We build switchboards and solar combiner boxes and need a single-pole open fuse base for size NH3 blade fuse links. It bolts to an earthed plate and takes a cable lug or bar at each end.

1. Rating: 630 A continuous, 1000 V AC and 1500 V DC. The link gives off 60 W. The base itself may lose at most 20 W, and its contacts may run at most 70 K above the air.
2. Faults: 120 kA prospective, cut off by the link at about 60 kA peak. Impulse withstand 8 kV. From live to earthed metal, at least 14 mm through air and 20 mm over surfaces.
3. Link: blades 6 mm thick, 32 mm high, 150 mm over their ends; body 75 mm long, reaching 15 mm below the blades. Space between the contacts 77 to 83 mm.
4. The link goes in and out from the front with a separate handle, circuit dead. Pull-out force 210 to 400 N, as the standard asks, also after years of warm running.
5. Terminals: M12 studs at 210 ±1.5 mm centres, tightened to 32 N m with one spanner. Lug seat 35 to 45 mm above the plate, with at least 15 mm for lugs.
6. Fixing: two M10 bolts, 25 mm apart along the base and 30 mm across.
7. At most 265 mm long, 75 mm wide and 115 mm high without the link; under 1.2 kg.
8. Indoors, behind a cabinet door, so no enclosure. Insulation must not burn, soften or track.
9. 20,000 a year. A mid-priced product: cost matters, but not ahead of a cool contact.
10. We have presses, machining, moulding and assembly, and regular suppliers of castings, extrusions, technical ceramics, turned parts, wire forms, rubber, plating and standard fasteners.

# The design

**What the grip has to be**

The pull-out force settles most of this base. Greased silver has a friction coefficient of roughly 0.2 to 0.3. To reach 210 N at 0.2, the contacts must press with 210 / 0.2 = 1050 N in all. To stay under 400 N at 0.3, they may press with at most 1333 N. That is a narrow window, and it must survive warm copper. I aim for 1200 N.

The other loads are 32 N m at each terminal, which must reach the plate without cracking an insulator, and 400 N trying to lift the base.

**One slab or two feet**

A single insulating slab under both contacts would be the fewest pieces. In ceramic, 154 x 51 x 26 mm weighs about 0.47 kg with its holes, against some 0.35 kg for a steel channel with two small blocks. The M10 bolts would also bend the brittle slab over any uneven plate. I take the channel and two blocks.

The blocks could be moulded thermoset, cheaper and with inserts moulded in. But they sit clamped under copper that may run 70 K above the air, and plastic creeps under a screw. Steatite does not creep, burn or soften. Its price is a firing scatter of about 1 %, and threads that have to be added.

Each block stands under its jaw. The jaw's middle is 56 mm from the centre of the base and the block's is 57 mm, so pushing or pulling the link hardly tips the block.

**Fingers that bend, steel that remembers**

The blade stands on edge while the terminal lies flat, so the copper must turn a quarter somewhere. A separate jaw screwed to a flat bar would put one more joint in a 630 A path. Instead I bend the strip up into a wall, split the wall, and twist each half into a finger.

One 5 mm strip would carry the current. But stiffness goes with thickness cubed, so a 5 mm finger is eight times as stiff as a 2.5 mm one, and a slightly thick or crooked blade would swing the force widely. I use two 2.5 mm leaves of half-hard copper, 35 mm wide, one on the other, with their walls 16 mm apart. That gives four fingers at each end, each 15.5 mm wide.

Eight fingers at 150 N give the 1200 N. Copper relaxes with heat, so the whole grip comes from an open loop of 4 mm spring steel wire on each pair. The fingers are formed 6 mm apart and the loop draws the empty jaw in to about 4.9 mm. A 6 mm blade then spreads each finger 0.55 mm, back to its formed place, and leaves the copper unbent. Formed 5.5 mm apart, the copper would give about 53 N of 160 N a finger; if it lost that share, the link would need a friction coefficient of 0.245 to reach 210 N. I estimate the 150 N from the loop's stiffness, to be tested. At the bottom of the loop the wire sees 150 N x 37.9 mm / 6.28 mm³ = 905 MPa, and about 1150 MPa inside the bends. That takes a high-tensile wire, so the loops are of oil-tempered silicon-chromium steel.

The loop hangs below its seats, which leaves the top of the jaw open. Its chamfered ends sit in countersunk holes in the fingers. The finger tips flare by 16 degrees to lead the blade in. The blade stops on two noses on the upper leaf, 58.5 mm above the plate.

**Copper section and heat**

The tongue has 2 x 2.5 x 35 = 175 mm², or 3.6 A/mm². The four fingers have 155 mm². Across the riveting eyelets, and at the foot of the split walls, 125 mm² is left, or 5 A/mm² over a short length. With about 57 mm of tongue and 45 mm of finger, each end has some 11 µΩ, so both lose about 8.7 W cold. With warm copper and the joints I expect about 15 W.

**The terminal**

A thread in the tongue would give M12 less than three turns of copper, worn at every tightening. I press a class 8.8 bolt up through both leaves by a knurled neck, so it stays fast with the nut off. It stands 38 mm above the tongue's underside. Less 5 mm of copper, 5 mm of washers and a 10 mm nut, that leaves 18 mm for lugs.

The spanner's torque passes into the block through two 5 mm dowels 23 mm apart. If friction gives no help, each takes 32 N m / 23 mm = 1.4 kN, or 71 MPa in shear. Four M5 screws then hold the block to the channel. At 5 N m each clamps about 5 kN, and 4 x 5 kN x 0.15 x 18.8 mm = 56 N m.

**Keeping live and earthed screws apart**

Both sets of screws enter the block from below. The live ones have their heads in one well 21 mm deep and clamp a 5 mm ceramic roof against the copper, in compression, over soft copper washers. The earthed ones end in blind steel inserts epoxied into the block. From the well's screws to the inserts there is about 26 mm of surface. The shortest air path, about 20 mm, runs from a live head straight down to the channel.

The inserts stand 3.5 mm out of the block and seat on the channel. That gap and the well stay open, with no plastic under the block.

**The channel**

Pulled with 400 N, the channel bends over its fixings: 200 N x 43.5 mm = 8.7 N m. With its flanges, and less the two slots that overlap at the middle, the 2.5 mm section has about 67 mm³, so it sees some 130 MPa. A flat strip would see about 245 MPa, and DC01 is only sure to bear 140 MPa before it yields. That spares the channel only 7 %, before the twist of 200 N x 15 mm from bolts set either side of the middle. The twist has to be worked in, and the steel made thicker or stronger if the sum passes 140 MPa. The flanges also lift the web 5 mm off the plate, and the screw heads need 3.95 mm.

**Making it**

At 20,000 a year dies pay. The channel is pierced and bent in a progressive die and zinc plated. The leaves are blanked and twisted in forming dies; the holes that must be true to the jaw come after the twist, then silver plating. Blocks are dry pressed along the well, so nothing is undercut that way and no thread is pressed. The wire is bent on a former, stress relieved and zinc-flake coated. The bolt is cold headed and rolled. Screws, nuts, washers, dowels, clinch nuts and inserts are bought.

**Assembly**

The clinch nut and dowels go into the lower leaf, then its spring. The upper leaf is laid on and its eyelets flared, the terminal bolt pressed through, and the second spring added. All the hard pressing is then done before ceramic is near. Inserts and dowels are set in epoxy in a jig, and the contact is screwed to the block at 4 N m. The blocks go on the channel with a dummy link in the jaws, and the block screws are tightened. The terminal washers and nuts come last.

**Check against the brief**

1. Own loss: about 15 W estimated, to be tested. The 70 K rise, with a 60 W link: to be tested.
2. Air about 20 mm (14 asked) and surface about 26 mm (20 asked) at the worst place: met. Impulse and fault current: to be tested.
3. Space between contacts 80 mm, within 77 to 83: met. The 75 mm body fits, with its underside 43.5 mm above the plate.
4. Pull-out 8 x 150 N x 0.2 to 0.3 = 240 to 360 N: to be tested with the grease we use. Below a coefficient of 0.175 it misses. A 6.2 mm blade adds 53 N x 0.1 / 0.25 = 21 N a finger from the copper and some 6 N from the loop, and 8 x 177 N x 0.3 = 425 N misses the 400 N: the fingers must be softer, or the grease stay under 0.28. This is the weakest point. At 0.2 the wire loops can spare 12 % of their force, and it has to be tested that they lose no more when warm.
5. M12 at 210 mm, seat at 42 mm (35 to 45), 18 mm for lugs (at least 15): met. The dowels and screws carry the 32 N m by these sums. The ceramic round the dowels, under 1.4 kN / (5 x 7.5 mm) = 37 MPa of mean pressure, isn't shown to: its tension must be worked out before release, and the path tested.
6. The 10.5 x 27 mm slots take M10 at 25 x 30 mm: met.
7. 238 x 55 x 101 mm, within 265 x 75 x 115: met. Mass about 1.0 kg, under 1.2: met by calculation.
8. Met by the steatite. A pad of PA6-GF30 V0 over the well would go out by itself, but it could soften and char in a flame, so there is none. The live heads hang 21 + 3.5 - 5 = 19.5 mm above the channel, against the 14 mm asked, though dust can reach the well. Tracking: to be tested.
9. Cost: not costed. The dies suit the volume.

One trade-off stays: the base must come off its plate before a key can reach the contact screws. One more risk stays open: the inserts depend on well-cured epoxy, and its hold in a warm block has to be tested before release.

design.py (build123d, millimetres) builds the pieces and their assembly, and ends with product, the parts list, where each made piece names the folder of its shop programs. Its other words: bodies: what moves as one, the first standing still; joins: how the copies of a body hold; joints: a tree, each at 0 in the pose drawn; springs: their two ends; order: each copy with the way it comes from, and how far; show: about six seconds of the product at work; stands: false if it is held, hung or bolted down; mounted: what a wall, door or bench holds; set: formed after fitting; limbs: a latch, tab or flap that bends as part of its piece; yearly: how many are made in a year; spec: the ratings, loads, sizes and flows of such a product; tools: tool points with their payload.

FILE: design.py
"""NH3 single-pole fuse base, 630 A, 1000 V AC, 1500 V DC."""
from math import degrees, radians, tan

from build123d import *


# Channel
CHANNEL_L, CHANNEL_W, CHANNEL_H, CHANNEL_T = 147, 55, 7.5, 2.5
CHANNEL_R = CHANNEL_T / 2  # inside bend radius
SLOT_L, SLOT_W = 27, 10.5
SLOTS = [(-8, -15), (8, 15)]  # NH3 fixing: M10 at 25 along and 30 across
BARRIER_HOLE_D = 3.6
BARRIER_HOLES = [(x, y) for x in (-29, 29) for y in (-17, 17)]
OPENING_L, OPENING_W, OPENING_R = 26, 20, 4  # a key reaches the live screws through it

# Block
BLOCK_X = 57
BLOCK_L, BLOCK_W, BLOCK_H = 40, 51, 26
BLOCK_CHAMFER, BLOCK_R = 5, 1.5
GROOVE_D, GROOVE_H, GROOVE_PITCH = 3.6, 10, 20
SCREW_D, SCREW_PITCH, SCREW_HOLE_D = 5, 0.8, 5.5  # M5
CERAMIC_HOLE_D = 6  # room for the scatter of firing
LIVE_SCREWS = [(-7, 0), (10, 0)]
WELL_L, WELL_W, WELL_H, WELL_R = 32, 12, 21, 0.4  # one well for the live screws' heads: 25 of creepage to the inserts
EARTHED_SCREWS = [(x, y) for x in (-12, 6) for y in (-16.5, 16.5)]  # set back from the channel's end
DOWELS = [(6.5, -11.5), (6.5, 11.5)]  # they key the contact against the terminal's torque
CEMENT_T = 0.2  # epoxy round inserts and dowels; it takes up the scatter of firing and leaves no play
CORE_L, CORE_W, CORE_H = 4, 13, 15  # hollows beside the inserts, for even walls
CORES = [(x, y) for x in (-3, 15) for y in (-15.5, 15.5)]

# Gap under the block
STAND_OFF = 3.5  # the inserts hold the block this far above the channel; only air between

# Contacts: NH3 jaws, 80 apart inside, for blades 6 x 32
JAW_X, BLADE_T, BLADE_H = 40, 6, 32
JAW_GAP, REST_GAP, WIDEST_GAP = BLADE_T, 4.9, 6.2  # drawn as formed; the springs draw the empty jaw in to the second, and a thick blade spreads it to the third
ROOT_GAP = 6.8  # wider than the jaw, so that the blade clears the stiff twists
LEAF_T, LEAF_W, LEAF_R = 2.5, 35, 2  # the tongue is two leaves of half-hard strip, one for each wall, riveted together
BEND_TOP = LEAF_R + LEAF_T
LEAF_STEP = 16  # the upper leaf's wall stands this far behind the lower one's
TONGUE_X, TONGUE_R = 119, 2.5
TERMINAL_X, TERMINAL_HOLE_D = 105, 12.5  # NH3 terminals: M12 at 210
EYELET_D, EYELETS = 5, [(86.5, -9), (86.5, 9)]  # plunged from the upper leaf and flared in the lower one, they rivet the two together
EYELET_PILOT_D, EYELET_HOLE_D, EYELET_FLARE_D = 2.5, 6.3, 8
WINDOW_FOOT, WINDOW_TOP, WINDOW_H = 10, 5, 14
NOSE_H, NOSE_SPAN, NOSE_R = 19, 8, 1.5  # the blade's stop
NOSE_GAP = 0.1  # blanked apart and closed in the twisting die; the spring shuts this hairline
WALL_H = NOSE_H + NOSE_R
TWIST_FROM, TWIST_TO, TWIST_LEAD = (WALL_H, 8), (31, 31), (3.5, 10)  # start, end and easing, each at the inner and the outer edge
FINGER_W, FINGER_CHAMFER = 15.5, 3.5
ROOT_Z, FACE_Z, FACE_GAP = 32, 35, JAW_GAP  # the contact faces stand upright from here, and lie flat on the blade
FACE_TOP, KNEE_GAP = NOSE_H + BLADE_H - 6, 6.4  # above the faces the fingers fall away from the blade's top edge
FLARE_Z, FLARE_L, FLARE_ANGLE, FLARE_R = 52.5, 9, 16, 8
SEAT_D, SEAT_HOLE_D, SEAT_Z = 4, 2.5, 43.5  # the spring's seat: a countersunk hole

# Jaw spring, on the wire's centre line
WIRE_D, WIRE_CHAMFER = 4, 1.2
SPRING_DROP, SPRING_HALF_W, SPRING_KNEE_H = 36.5, 20.73, 29.5
SPRING_LEAN, SPRING_R = 14.5, 7
SPRING_TIP_IN, SPRING_TIP_UP = 0.35, 1.4  # where the wire's end beds, from the middle of the seat's mouth
SPRING_SWING = 8  # the inner springs hang toward the upper leaf's wall
SPRING_OVERBEND = 3.8  # degrees at each lower bend, for 150 N a finger on the blade, and 240 to 360 N to pull a greased link

# Terminal bolt
BOLT_D, BOLT_L, BOLT_PITCH, BOLT_AF, BOLT_HEAD_H = 12, 38, 1.75, 19, 9
NECK_D, NECK_L = TERMINAL_HOLE_D + 0.08, 4.8  # straight knurl, pressed through both leaves; its crests stand 0.3 higher
THREAD_FROM, TIP_CHAMFER = NECK_L + BOLT_PITCH, 0.6

# Standard parts
NUT_H = 10
WASHER, SPRING_WASHER = (13, 24, 2.5), (12.2, 21.1, 2.5)  # bore, outside, thickness
SPLIT_W = 1  # in the spring washer
LOCK_WASHER_D, LOCK_WASHER_T = 11, 1.2  # conical and captive on its screw; drawn pressed flat
WELL_WASHER = (5.3, 11, 1)  # soft copper, against the ceramic
CLINCH_D, CLINCH_H, CLINCH_SHANK_D, CLINCH_SHANK_L = 8.7, 2, 6.4, 0.9  # the inner live screw's nut
DOWEL_D, DOWEL_L = 5, 10  # m6
DOWEL_HOLE_D = 4.97  # reamed
INSERT_D, INSERT_L, INSERT_THREAD_L = 8, 15, 11
INSERT_GROOVE_D, INSERT_GROOVE_W, INSERT_GROOVES = 6.8, 2, (7, 12)
SCREW_HEAD_D, SCREW_HEAD_H, SCREW_KEY_AF = 9.5, 2.75, 3
SCREW_L = 12  # thread-locked, and tightened to 4 N m on the ceramic and to 5 N m on the channel

# Levels and places
BLOCK_Z = CHANNEL_H + STAND_OFF
LEAF_Z = BLOCK_Z + BLOCK_H
TERMINAL_Z = LEAF_Z + 2 * LEAF_T
NUT_Z = TERMINAL_Z + WASHER[2] + SPRING_WASHER[2]
ROOF_Z = BLOCK_Z + WELL_H
WEB_Z = CHANNEL_H - CHANNEL_T
ROOT_Y, FACE_Y, JAW_Y, KNEE_Y = ((gap + LEAF_T) / 2 for gap in (ROOT_GAP, FACE_GAP, JAW_GAP, KNEE_GAP))
SEAT_Y = FACE_Y + (JAW_Y - FACE_Y) * (SEAT_Z - FACE_Z) / (FACE_TOP - FACE_Z) + LEAF_T / 2
INNER_SCREW, OUTER_SCREW = ((BLOCK_X + x, y) for x, y in LIVE_SCREWS)
LEAF_DOWELS = [(BLOCK_X + x, y) for x, y in DOWELS]
UPPER_X = JAW_X + LEAF_STEP
SCREW_REACH = SCREW_L - LOCK_WASHER_T
CHANNEL_SCREWS = [(side * (BLOCK_X + x), y) for side in (-1, 1) for x, y in EARTHED_SCREWS]

ON_FLOOR = (Align.CENTER, Align.CENTER, Align.MIN)


def make_channel():
    with BuildPart() as channel:
        with BuildSketch(Plane.YZ):
            for inset, mode in ((0, Mode.ADD), (CHANNEL_T, Mode.SUBTRACT)):
                with BuildSketch(mode=mode) as section:
                    Rectangle(CHANNEL_W - 2 * inset, CHANNEL_H - inset, align=(Align.CENTER, Align.MIN))
                    fillet(section.vertices().group_by(Axis.Y)[-1], CHANNEL_R + CHANNEL_T - inset)
        extrude(amount=CHANNEL_L / 2, both=True)
        with BuildSketch():
            with Locations(SLOTS):
                SlotOverall(SLOT_L, SLOT_W)
            with Locations(BARRIER_HOLES):
                Circle(BARRIER_HOLE_D / 2)
            with Locations(CHANNEL_SCREWS):
                Circle(SCREW_HOLE_D / 2)
            with GridLocations(2 * BLOCK_X, 0, 2, 1):
                RectangleRounded(OPENING_L, OPENING_W, OPENING_R)
        extrude(amount=CHANNEL_H, mode=Mode.SUBTRACT)
    return channel.part


def make_block():
    with BuildPart() as block:
        with BuildSketch(Plane.XZ) as side:
            Rectangle(BLOCK_L, BLOCK_H, align=(Align.CENTER, Align.MIN))
            chamfer(side.vertices().group_by(Axis.Y)[-1], BLOCK_CHAMFER)
        extrude(amount=BLOCK_W / 2, both=True)
        with BuildSketch():
            RectangleRounded(BLOCK_L, BLOCK_W, BLOCK_R)
        extrude(amount=BLOCK_H, mode=Mode.INTERSECT)
        with GridLocations(GROOVE_PITCH, BLOCK_W, 2, 2):
            Cylinder(GROOVE_D / 2, GROOVE_H - GROOVE_D / 2, align=ON_FLOOR, mode=Mode.SUBTRACT)
            with Locations((0, 0, GROOVE_H - GROOVE_D / 2)):
                Sphere(GROOVE_D / 2, mode=Mode.SUBTRACT)
        with BuildSketch():
            SlotOverall(WELL_L, WELL_W)
        extrude(amount=WELL_H, mode=Mode.SUBTRACT)
        fillet(block.faces(Select.LAST).filter_by(Plane.XY).sort_by(Axis.Z)[-1].edges(), WELL_R)
        with Locations(LIVE_SCREWS):
            Hole(CERAMIC_HOLE_D / 2)
        with Locations(EARTHED_SCREWS):
            Cylinder(INSERT_D / 2 + CEMENT_T, INSERT_L - STAND_OFF + CEMENT_T, align=ON_FLOOR, mode=Mode.SUBTRACT)
        with Locations([(x, y, BLOCK_H) for x, y in DOWELS]):
            Hole(DOWEL_D / 2 + CEMENT_T, DOWEL_L - LEAF_T + CEMENT_T)
        with BuildSketch():
            with Locations(CORES):
                RectangleRounded(CORE_L, CORE_W, BLOCK_R)
        extrude(amount=CORE_H, mode=Mode.SUBTRACT)
    return block.part


def twist_rows(side):
    """Rows of points across the twist, from the wall up to the finger: side 1 is the blade's face, -1 the spring's."""
    foot = [Vector(LEAF_T / 2, y, z) for y, z in zip((NOSE_SPAN / 2, LEAF_W / 2), TWIST_FROM)]
    head = [Vector(x, ROOT_Y, z) for x, z in zip((0, FINGER_W), TWIST_TO)]
    lead = [Vector(0, 0, z) for z in TWIST_LEAD]
    middle = Face.make_bezier_surface([foot, [p + d for p, d in zip(foot, lead)], [p - d for p, d in zip(head, lead)], head])
    grid = [[(i / 16, j / 6) for j in range(7)] for i in range(17)]
    return [[middle.position_at(u, v) - middle.normal_at(u, v) * side * LEAF_T / 2 for u, v in row] for row in grid]


def twist():
    """The quarter turn from one half of the wall into its finger."""
    sections = []
    for inside, outside in zip(twist_rows(1), twist_rows(-1)):
        with BuildLine() as section:
            Spline(inside)
            Line(inside[-1], outside[-1])
            Spline(outside[::-1])
            Line(outside[0], inside[0])
        sections.append(section.wire())
    return Solid.make_loft(sections)


def finger_line():
    """The middle of a finger's thickness, across and up."""
    knee = Vector(KNEE_Y, FLARE_Z)
    with BuildLine() as line:
        FilletPolyline((ROOT_Y, 0), (ROOT_Y, ROOT_Z), (FACE_Y, FACE_Z), (JAW_Y, FACE_TOP), knee,
                       knee + Vector(0, FLARE_L).rotate(Axis.Z, -FLARE_ANGLE), radius=FLARE_R)
    return line.wire()


def finger():
    """One finger above its twist, with the flared tip and the spring's seat."""
    line = finger_line()
    top = line.bounding_box().max.Y + LEAF_T / 2 * tan(radians(FLARE_ANGLE))
    with BuildPart() as part:
        with BuildSketch(Plane.YZ):
            trace(line, LEAF_T)
        extrude(amount=FINGER_W, dir=(1, 0, 0))
        with BuildSketch(Plane.XZ) as outline:
            Polygon((0, TWIST_TO[0]), (FINGER_W, TWIST_TO[1]), (FINGER_W, top), (0, top), align=None)
            chamfer(outline.vertices().group_by(Axis.Y)[-1], FINGER_CHAMFER)
            fillet(outline.vertices().sort_by(Axis.Y)[2:], FINGER_CHAMFER)
        extrude(amount=LEAF_W, both=True, mode=Mode.INTERSECT)
        with Locations(Plane((FINGER_W / 2, SEAT_Y, SEAT_Z), z_dir=(0, 1, 0))):
            CounterSinkHole(SEAT_HOLE_D / 2, SEAT_D / 2, counter_sink_angle=90)
    return part.part


def window():
    """The opening that splits the wall, with the slit between the noses."""
    with BuildPart() as part:
        with BuildSketch(Plane.YZ):
            Polygon((0, LEAF_T), (WINDOW_FOOT / 2, LEAF_T), (WINDOW_FOOT / 2, BEND_TOP), (WINDOW_TOP / 2, WINDOW_H),
                    (NOSE_GAP / 2, WINDOW_H), (NOSE_GAP / 2, NOSE_H), (0, NOSE_H), align=None)
            mirror(about=Plane.YZ)
        extrude(amount=BEND_TOP)
        Box(LEAF_T, WINDOW_FOOT, LEAF_T, align=(Align.MIN, Align.CENTER, Align.MIN))
    return part.part


def leaf(wall_x, holes):
    """A contact leaf; the origin is under its wall's front face, which stands at wall_x in the base."""
    length = TONGUE_X - wall_x
    with BuildPart() as part:
        with BuildSketch(Plane.XZ):
            with BuildLine():
                FilletPolyline((length, LEAF_T / 2), (LEAF_T / 2, LEAF_T / 2), (LEAF_T / 2, WALL_H), radius=LEAF_R + LEAF_T / 2)
            trace(line_width=LEAF_T)
        extrude(amount=LEAF_W / 2, dir=(0, 1, 0))
        fillet(part.edges().filter_by(Axis.Z).group_by(Axis.X)[-1].sort_by(Axis.Y)[-1], TONGUE_R)
        add(window(), mode=Mode.SUBTRACT)
        with BuildSketch(Plane.YZ):
            Polygon((NOSE_SPAN / 2, TWIST_FROM[0]), (LEAF_W / 2, TWIST_FROM[1]), (LEAF_W / 2, WALL_H), align=None)
            with Locations((0, NOSE_H)):
                RectangleRounded(NOSE_SPAN, NOSE_SPAN, NOSE_R, align=(Align.CENTER, Align.MIN))
        extrude(amount=LEAF_T, mode=Mode.SUBTRACT)
        add([twist(), finger()])
        mirror(about=Plane.XZ)
        with BuildSketch():
            for (x, y), d in [((TERMINAL_X, 0), TERMINAL_HOLE_D), (OUTER_SCREW, SCREW_D), *holes]:
                with Locations((x - wall_x, y)):
                    Circle(d / 2)
        extrude(amount=LEAF_T, mode=Mode.SUBTRACT)
    return part.part


def eyelets(wall_x):
    """The outside of both eyelets, where they lie in the lower leaf."""
    with BuildPart() as part:
        with Locations([(x - wall_x, y) for x, y in EYELETS]):
            Cylinder(EYELET_HOLE_D / 2, LEAF_T, align=ON_FLOOR)
            Cone(EYELET_FLARE_D / 2, EYELET_HOLE_D / 2, (EYELET_FLARE_D - EYELET_HOLE_D) / 2, align=ON_FLOOR)
    return part.part


def make_lower_contact():
    with BuildPart() as contact:
        add(leaf(JAW_X, [(INNER_SCREW, CLINCH_SHANK_D), *((at, DOWEL_HOLE_D) for at in LEAF_DOWELS)]))
        add(eyelets(JAW_X), mode=Mode.SUBTRACT)
    return contact.part


def upper_blank():
    """The upper leaf before it is riveted."""
    return leaf(UPPER_X, [(at, EYELET_PILOT_D) for at in EYELETS])


def make_upper_contact():
    with BuildPart() as contact:
        add([upper_blank(), Pos(Z=-LEAF_T) * eyelets(UPPER_X)])
        with Locations([(x - UPPER_X, y) for x, y in EYELETS]):
            Hole(EYELET_D / 2)
    return contact.part


def spring_corners():
    """Corners of the wire's centre line from tip to tip, across and up; the origin is between the seats."""
    tip = (SEAT_Y - SPRING_TIP_IN, SPRING_TIP_UP)
    knee = (SPRING_HALF_W - SPRING_KNEE_H * tan(radians(SPRING_LEAN)), SPRING_KNEE_H - SPRING_DROP)
    half = [tip, knee, (SPRING_HALF_W, -SPRING_DROP)]
    return half + [(-y, z) for y, z in half[::-1]]


def make_jaw_spring():
    with BuildPart() as spring:
        with BuildLine(Plane.YZ) as path:
            FilletPolyline(spring_corners(), radius=SPRING_R)
        with BuildSketch(Plane(path.wire() @ 0, z_dir=path.wire() % 0)):
            Circle(WIRE_D / 2)
        sweep(path=path.wire())
        chamfer(spring.faces().filter_by(GeomType.PLANE).edges(), WIRE_CHAMFER)
    return spring.part


def hexagon(af, height):
    """A bolt's head or a nut; nuts too are chamfered on one face only"""
    with BuildPart() as part:
        with BuildSketch(Plane.XZ):
            drop = af / 10 * tan(radians(30))
            Polygon((0, 0), (af * 0.6, 0), (af * 0.6, height - drop), (af / 2, height), (0, height), align=None)
        revolve()
        with BuildSketch():
            RegularPolygon(af / 2, 6, major_radius=False)
        extrude(amount=height, mode=Mode.INTERSECT)
    return part.part


def shank(d, length):
    with BuildPart() as part:
        Cylinder(d / 2, length, align=(Align.CENTER, Align.CENTER, Align.MAX))
        chamfer(part.edges().sort_by(Axis.Z)[0], TIP_CHAMFER)
    return part.part


def make_terminal_bolt():
    with BuildPart() as bolt:
        add([hexagon(BOLT_AF, BOLT_HEAD_H), shank(NECK_D, NECK_L), shank(BOLT_D, BOLT_L)])
    return bolt.part


def make_nut(d, af, height):
    with BuildPart() as nut:
        add(hexagon(af, height))
        Hole(d / 2)
    return nut.part


def make_washer(bore, outside, thickness):
    with BuildPart() as washer:
        Cylinder(outside / 2, thickness, align=ON_FLOOR)
        Hole(bore / 2)
    return washer.part


def make_spring_washer():
    with BuildPart() as washer:
        add(make_washer(*SPRING_WASHER))
        Box(SPLIT_W, *SPRING_WASHER[1:], align=(Align.CENTER, Align.MIN, Align.MIN), mode=Mode.SUBTRACT)
    return washer.part


def make_screw():
    """The origin is under its captive washer."""
    with BuildPart() as screw:
        with Locations((0, 0, LOCK_WASHER_T)):
            Cylinder(SCREW_HEAD_D / 2, SCREW_HEAD_H, align=ON_FLOOR)
        fillet(screw.edges().sort_by(Axis.Z)[-1], 2.3)
        with BuildSketch(screw.faces().sort_by(Axis.Z)[-1]):
            RegularPolygon(SCREW_KEY_AF / 2, 6, major_radius=False)
        extrude(amount=-1.6, mode=Mode.SUBTRACT)
        Cylinder(LOCK_WASHER_D / 2, LOCK_WASHER_T, align=ON_FLOOR)
        add(shank(SCREW_D, SCREW_REACH))
    return screw.part


def make_clinch_nut():
    with BuildPart() as nut:
        add([make_washer(SCREW_D, CLINCH_D, CLINCH_H), Pos(Z=-CLINCH_SHANK_L) * make_washer(SCREW_D, CLINCH_SHANK_D, CLINCH_SHANK_L)])
    return nut.part


def make_dowel():
    with BuildPart() as dowel:
        Cylinder(DOWEL_D / 2, DOWEL_L, align=ON_FLOOR)
        chamfer(dowel.edges().filter_by(GeomType.CIRCLE), 0.5)
    return dowel.part


def make_insert():
    with BuildPart() as insert:
        Cylinder(INSERT_D / 2, INSERT_L, align=ON_FLOOR)
        Hole(SCREW_D / 2, INSERT_THREAD_L)
        with Locations([(0, 0, z - INSERT_GROOVE_W / 2) for z in INSERT_GROOVES]):
            add(make_washer(INSERT_GROOVE_D, INSERT_D, INSERT_GROOVE_W), mode=Mode.SUBTRACT)
    return insert.part


# Assembly and motion
def thread(male, d, pitch, start, end):
    return [{"male": male, "d": d, "pitch": pitch, "from": [0, 0, start], "to": [0, 0, end]}]


def put(piece, numbers, way=(0, 0, 1), travel=45):
    return {"put": [f"{piece}-{n}" for n in numbers], "from": way, "travel": travel}


def copies(n, count):
    """The numbers of a piece's copies at end n, with count at each end."""
    return range((n - 1) * count + 1, n * count + 1)


def contact_steps(n):
    """All pressing and riveting is done before the contact meets the ceramic. The nut is clinched on an anvil bar that passes under the twist."""
    outward = (SIDES[n], 0, 0)
    return [{"put": [f"Lower contact-{n}"]}, {"put": [f"Clinch nut-{n}"], "path": [[0, 0, CLINCH_H], [SIDES[n] * 70, 0, 0]]},
            put("Dowel", copies(n, 2), BELOW), put("Jaw spring", [2 * n - 1], outward), put("Upper contact", [n], travel=70),
            put("Terminal bolt", [n], BELOW), put("Jaw spring", [2 * n], outward, 25)]


def end_steps(n):
    """One block with its jaw, built aside. A jig holds the inserts at the channel's pitch and at their stand-off, and the jaw in line with them, while the cement sets."""
    return [{"put": [f"Block-{n}"]}, put("Block insert", copies(n, 4), BELOW), {"put": [f"@contact {n}"], "from": [0, 0, 1], "travel": 20},
            put("Well washer", copies(n, 2), BELOW), put("Contact screw", copies(n, 2), BELOW)]


def end_joins(n):
    return [[f"Upper contact-{n}", f"Lower contact-{n}", "stake"], [f"Clinch nut-{n}", f"Lower contact-{n}", "press"],
            *[[f"Terminal bolt-{n}", f"{contact}-{n}", "press"] for contact in LEAVES],
            *[[f"Dowel-{i}", f"Lower contact-{n}", "press"] for i in copies(n, 2)],
            *[[f"{piece}-{i}", f"Block-{n}", "glue"] for piece, count in (("Dowel", 2), ("Block insert", 4)) for i in copies(n, count)]]  # filled epoxy for 150 C


def terminal_joint(n):
    """The nut comes off for the lug; the bolt stays fast in the tongue."""
    return {"name": f"terminal {n}", "type": "screw", "on": "base", "moves": f"nut {n}", "at": [SIDES[n] * TERMINAL_X, 0, TERMINAL_Z], "axis": [0, 0, 1],
            "pitch": BOLT_PITCH, "range": [0, NUT_TURN], "comes_out": True, "holds_by": [f"Spring washer-{n}", f"Terminal nut-{n}"]}


def finger_name(n, level, y):
    return f"{('inner', 'outer')[level]} {'rear' if y > 0 else 'front'} finger {n}"


def spring_ends(n, level):
    """A spring is spread, let into the seats of two fingers, and presses them together."""
    x, z = SIDES[n] * (JAW_X + level * LEAF_STEP + FINGER_W / 2), LEAF_Z + level * LEAF_T + SEAT_Z
    return {"copy": f"Jaw spring-{2 * n - 1 + level}", "from": [finger_name(n, level, -1), [x, -SEAT_Y, z]], "to": [finger_name(n, level, 1), [x, SEAT_Y, z]]}


def finger_limb(n, level, y):
    """The spring bends a finger inward and the blade presses it back out, with its half of the wall, which is split down to its foot."""
    x, z = JAW_X + level * LEAF_STEP, LEAF_Z + level * LEAF_T
    return {"name": finger_name(n, level, y), "of": f"{LEAVES[level]}-{n}",
            "box": [[-1, min(0, SIDES[n] * y * LEAF_W), BEND_TOP], [FINGER_W + 1, max(0, SIDES[n] * y * LEAF_W), FLARE_Z + FLARE_L + 1]],
            "at": [SIDES[n] * x, y * ROOT_Y, z + BEND_TOP], "axis": [-y, 0, 0], "range": [REST, SPREAD]}


SIDES, LEAVES, BELOW = {1: -1, 2: 1}, ("Lower contact", "Upper contact"), (0, 0, -1)
REST, SPREAD = (round(degrees((gap - JAW_GAP) / 2 / (FACE_TOP - BEND_TOP)), 2) for gap in (REST_GAP, WIDEST_GAP))
NUT_TURN = 17 * 360  # off the bolt, for the lug
FINGERS = [finger_limb(n, level, y) for n in SIDES for level in (0, 1) for y in (-1, 1)]
SCREW = {"bought": f"button head screw ISO 7380 M5 x {SCREW_L}, 10.9, with captive conical spring washer DIN 6908", "material": "steel",
         "finish": "zinc steel", "grams": 3, "threads": thread(True, SCREW_D, SCREW_PITCH, 0, -SCREW_REACH)}
SPRINGS = [spring_ends(n, level) for n in SIDES for level in (0, 1)]

if __name__ == "__main__":
    channel, block = make_channel(), make_block()
    lower, upper, spring = make_lower_contact(), make_upper_contact(), make_jaw_spring()
    bolt, nut, insert = make_terminal_bolt(), make_nut(BOLT_D, BOLT_AF, NUT_H), make_insert()
    washer, spring_washer, well_washer = make_washer(*WASHER), make_spring_washer(), make_washer(*WELL_WASHER)
    screw, clinch_nut, dowel = make_screw(), make_clinch_nut(), make_dowel()

    ends, inverted = [Rot(Z=180), Rot(Z=0)], Rot(X=180)
    live = [end * Pos(BLOCK_X + x, y) for end in ends for x, y in LIVE_SCREWS]
    earthed = [end * Pos(BLOCK_X + x, y) for end in ends for x, y in EARTHED_SCREWS]
    lower_at, upper_at = Pos(JAW_X, 0, LEAF_Z), Pos(UPPER_X, 0, LEAF_Z + LEAF_T)
    seat = Pos(FINGER_W / 2, 0, SEAT_Z)
    assembly = Compound(children=[
        Location() * channel,  # Channel-1
        *[end * Pos(BLOCK_X, 0, BLOCK_Z) * block for end in ends],  # Block
        *[end * lower_at * lower for end in ends],  # Lower contact
        *[end * upper_at * upper for end in ends],  # Upper contact
        *[end * at * spring for end in ends for at in (lower_at * seat * Rot(Y=-SPRING_SWING), upper_at * seat)],  # Jaw spring
        *[end * Pos(*INNER_SCREW, LEAF_Z + LEAF_T) * clinch_nut for end in ends],  # Clinch nut
        *[end * Pos(*at, LEAF_Z + LEAF_T - DOWEL_L) * dowel for end in ends for at in LEAF_DOWELS],  # Dowel
        *[at * Pos(Z=ROOF_Z) * inverted * well_washer for at in live],  # Well washer
        *[at * Pos(Z=ROOF_Z - WELL_WASHER[2]) * inverted * screw for at in live],  # Contact screw
        *[at * Pos(Z=CHANNEL_H) * insert for at in earthed],  # Block insert
        *[at * Pos(Z=WEB_Z) * inverted * screw for at in earthed],  # Block screw
        *[end * Pos(TERMINAL_X, 0, LEAF_Z) * inverted * bolt for end in ends],  # Terminal bolt
        *[end * Pos(TERMINAL_X, 0, TERMINAL_Z) * washer for end in ends],  # Terminal washer
        *[Pos(side * TERMINAL_X, 0, TERMINAL_Z + WASHER[2]) * spring_washer for side in SIDES.values()],  # Spring washer
        *[end * Pos(TERMINAL_X, 0, NUT_Z + NUT_H) * inverted * nut for end in ends],  # Terminal nut
    ])

product = {
    "name": "NH3 single-pole fuse base",
    "yearly": 20000,
    "pieces": {
        "Channel": {"folder": "channel", "material": "steel DC01", "finish": "zinc steel"},
        "Block": {"folder": "block", "material": "ceramic steatite", "finish": "#cdb98f steatite"},
        "Lower contact": {"folder": "lower_contact", "material": "copper ETP", "finish": "silver"},  # half-hard
        "Upper contact": {"folder": "upper_contact", "material": "copper ETP", "finish": "silver", "set": True},  # half-hard
        "Jaw spring": {"folder": "jaw_spring", "material": "spring steel", "finish": "#6a6a6c zinc flake"},  # oil-tempered silicon-chromium wire
        "Terminal bolt": {"folder": "terminal_bolt", "material": "bolt steel 23MnB4", "finish": "zinc steel",
                          "threads": thread(True, BOLT_D, BOLT_PITCH, -THREAD_FROM, -BOLT_L)},
        "Well washer": {"bought": "soft copper washer 5.3 x 11 x 1", "material": "copper", "finish": "copper", "grams": 0.6},
        "Contact screw": SCREW,
        "Clinch nut": {"bought": "CLINCH M5"},
        "Dowel": {"bought": f"ISO2338 {DOWEL_D}x{DOWEL_L}"},
        "Block insert": {"bought": f"blind threaded insert M5, knurled and grooved, {INSERT_D} x {INSERT_L}", "material": "steel", "finish": "zinc steel",
                         "grams": 4, "threads": thread(False, SCREW_D, SCREW_PITCH, 0, INSERT_THREAD_L)},
        "Block screw": SCREW,
        "Terminal washer": {"bought": "ISO7089 M12"},
        "Spring washer": {"bought": "spring lock washer DIN 127 B 12", "material": "spring steel", "finish": "zinc steel", "grams": 4},
        "Terminal nut": {"bought": "hexagon nut DIN 934 M12, class 8", "material": "steel", "finish": "zinc steel", "grams": 17,
                         "threads": thread(False, BOLT_D, BOLT_PITCH, 0, NUT_H)},
    },
    "bodies": {"base": ["Channel-1"], **{f"nut {n}": [f"Terminal nut-{n}"] for n in SIDES}},
    "joins": [join for n in SIDES for join in end_joins(n)],
    "joints": [terminal_joint(n) for n in SIDES],
    "limbs": FINGERS,
    "springs": SPRINGS,
    "order": [*[{"group": f"contact {n}", "steps": contact_steps(n)} for n in SIDES], *[{"group": f"end {n}", "steps": end_steps(n)} for n in SIDES],
              {"put": ["Channel-1"]}, *[{"put": [f"@end {n}"], "from": [0, 0, 1], "travel": 20} for n in SIDES],
              *[put("Block screw", copies(n, 4), BELOW) for n in SIDES],  # with a dummy link in both jaws; the inserts seat on the steel
              put("Terminal washer", SIDES), put("Spring washer", SIDES), put("Terminal nut", SIDES)],
    "show": [*[{"move": {f"terminal {n}": turn for n in SIDES}, "seconds": 2} for turn in (NUT_TURN, 0)],
             *[{"move": {limb["name"]: angle for limb in FINGERS}, "seconds": 1} for angle in (SPREAD, 0)]],
    "stands": False,
    "mounted": ["Channel-1"],  # its two M10 bolts also earth it
    "spec": {"mates": [["Lower contact-1", "NH3 base"], ["Terminal bolt-1", "stud M12"], ["Terminal bolt-2", "stud M12"]],
             "swap": {"pull": [0, 0, 1], "live": False, "tools": True},  # the link, by a separate handle
             "volts": 1000, "hz": 50,  # also 1500 V DC
             "amps": 630, "ka": 120, "bil_kv": 8, "watts_lost": 15, "ip": 0,  # 120 kA prospective, cut off by the link
             "grams": 993,
             "size": [2 * TONGUE_X, CHANNEL_W, None],
             "loads": [{"on": f"{leaf}-{n}", "newtons": 100, "way": [0, 0, 1]} for leaf in LEAVES for n in SIDES]  # 400 N pull the link out
             + [{"joint": f"terminal {n}", "newton_metres": 32} for n in SIDES]},
}
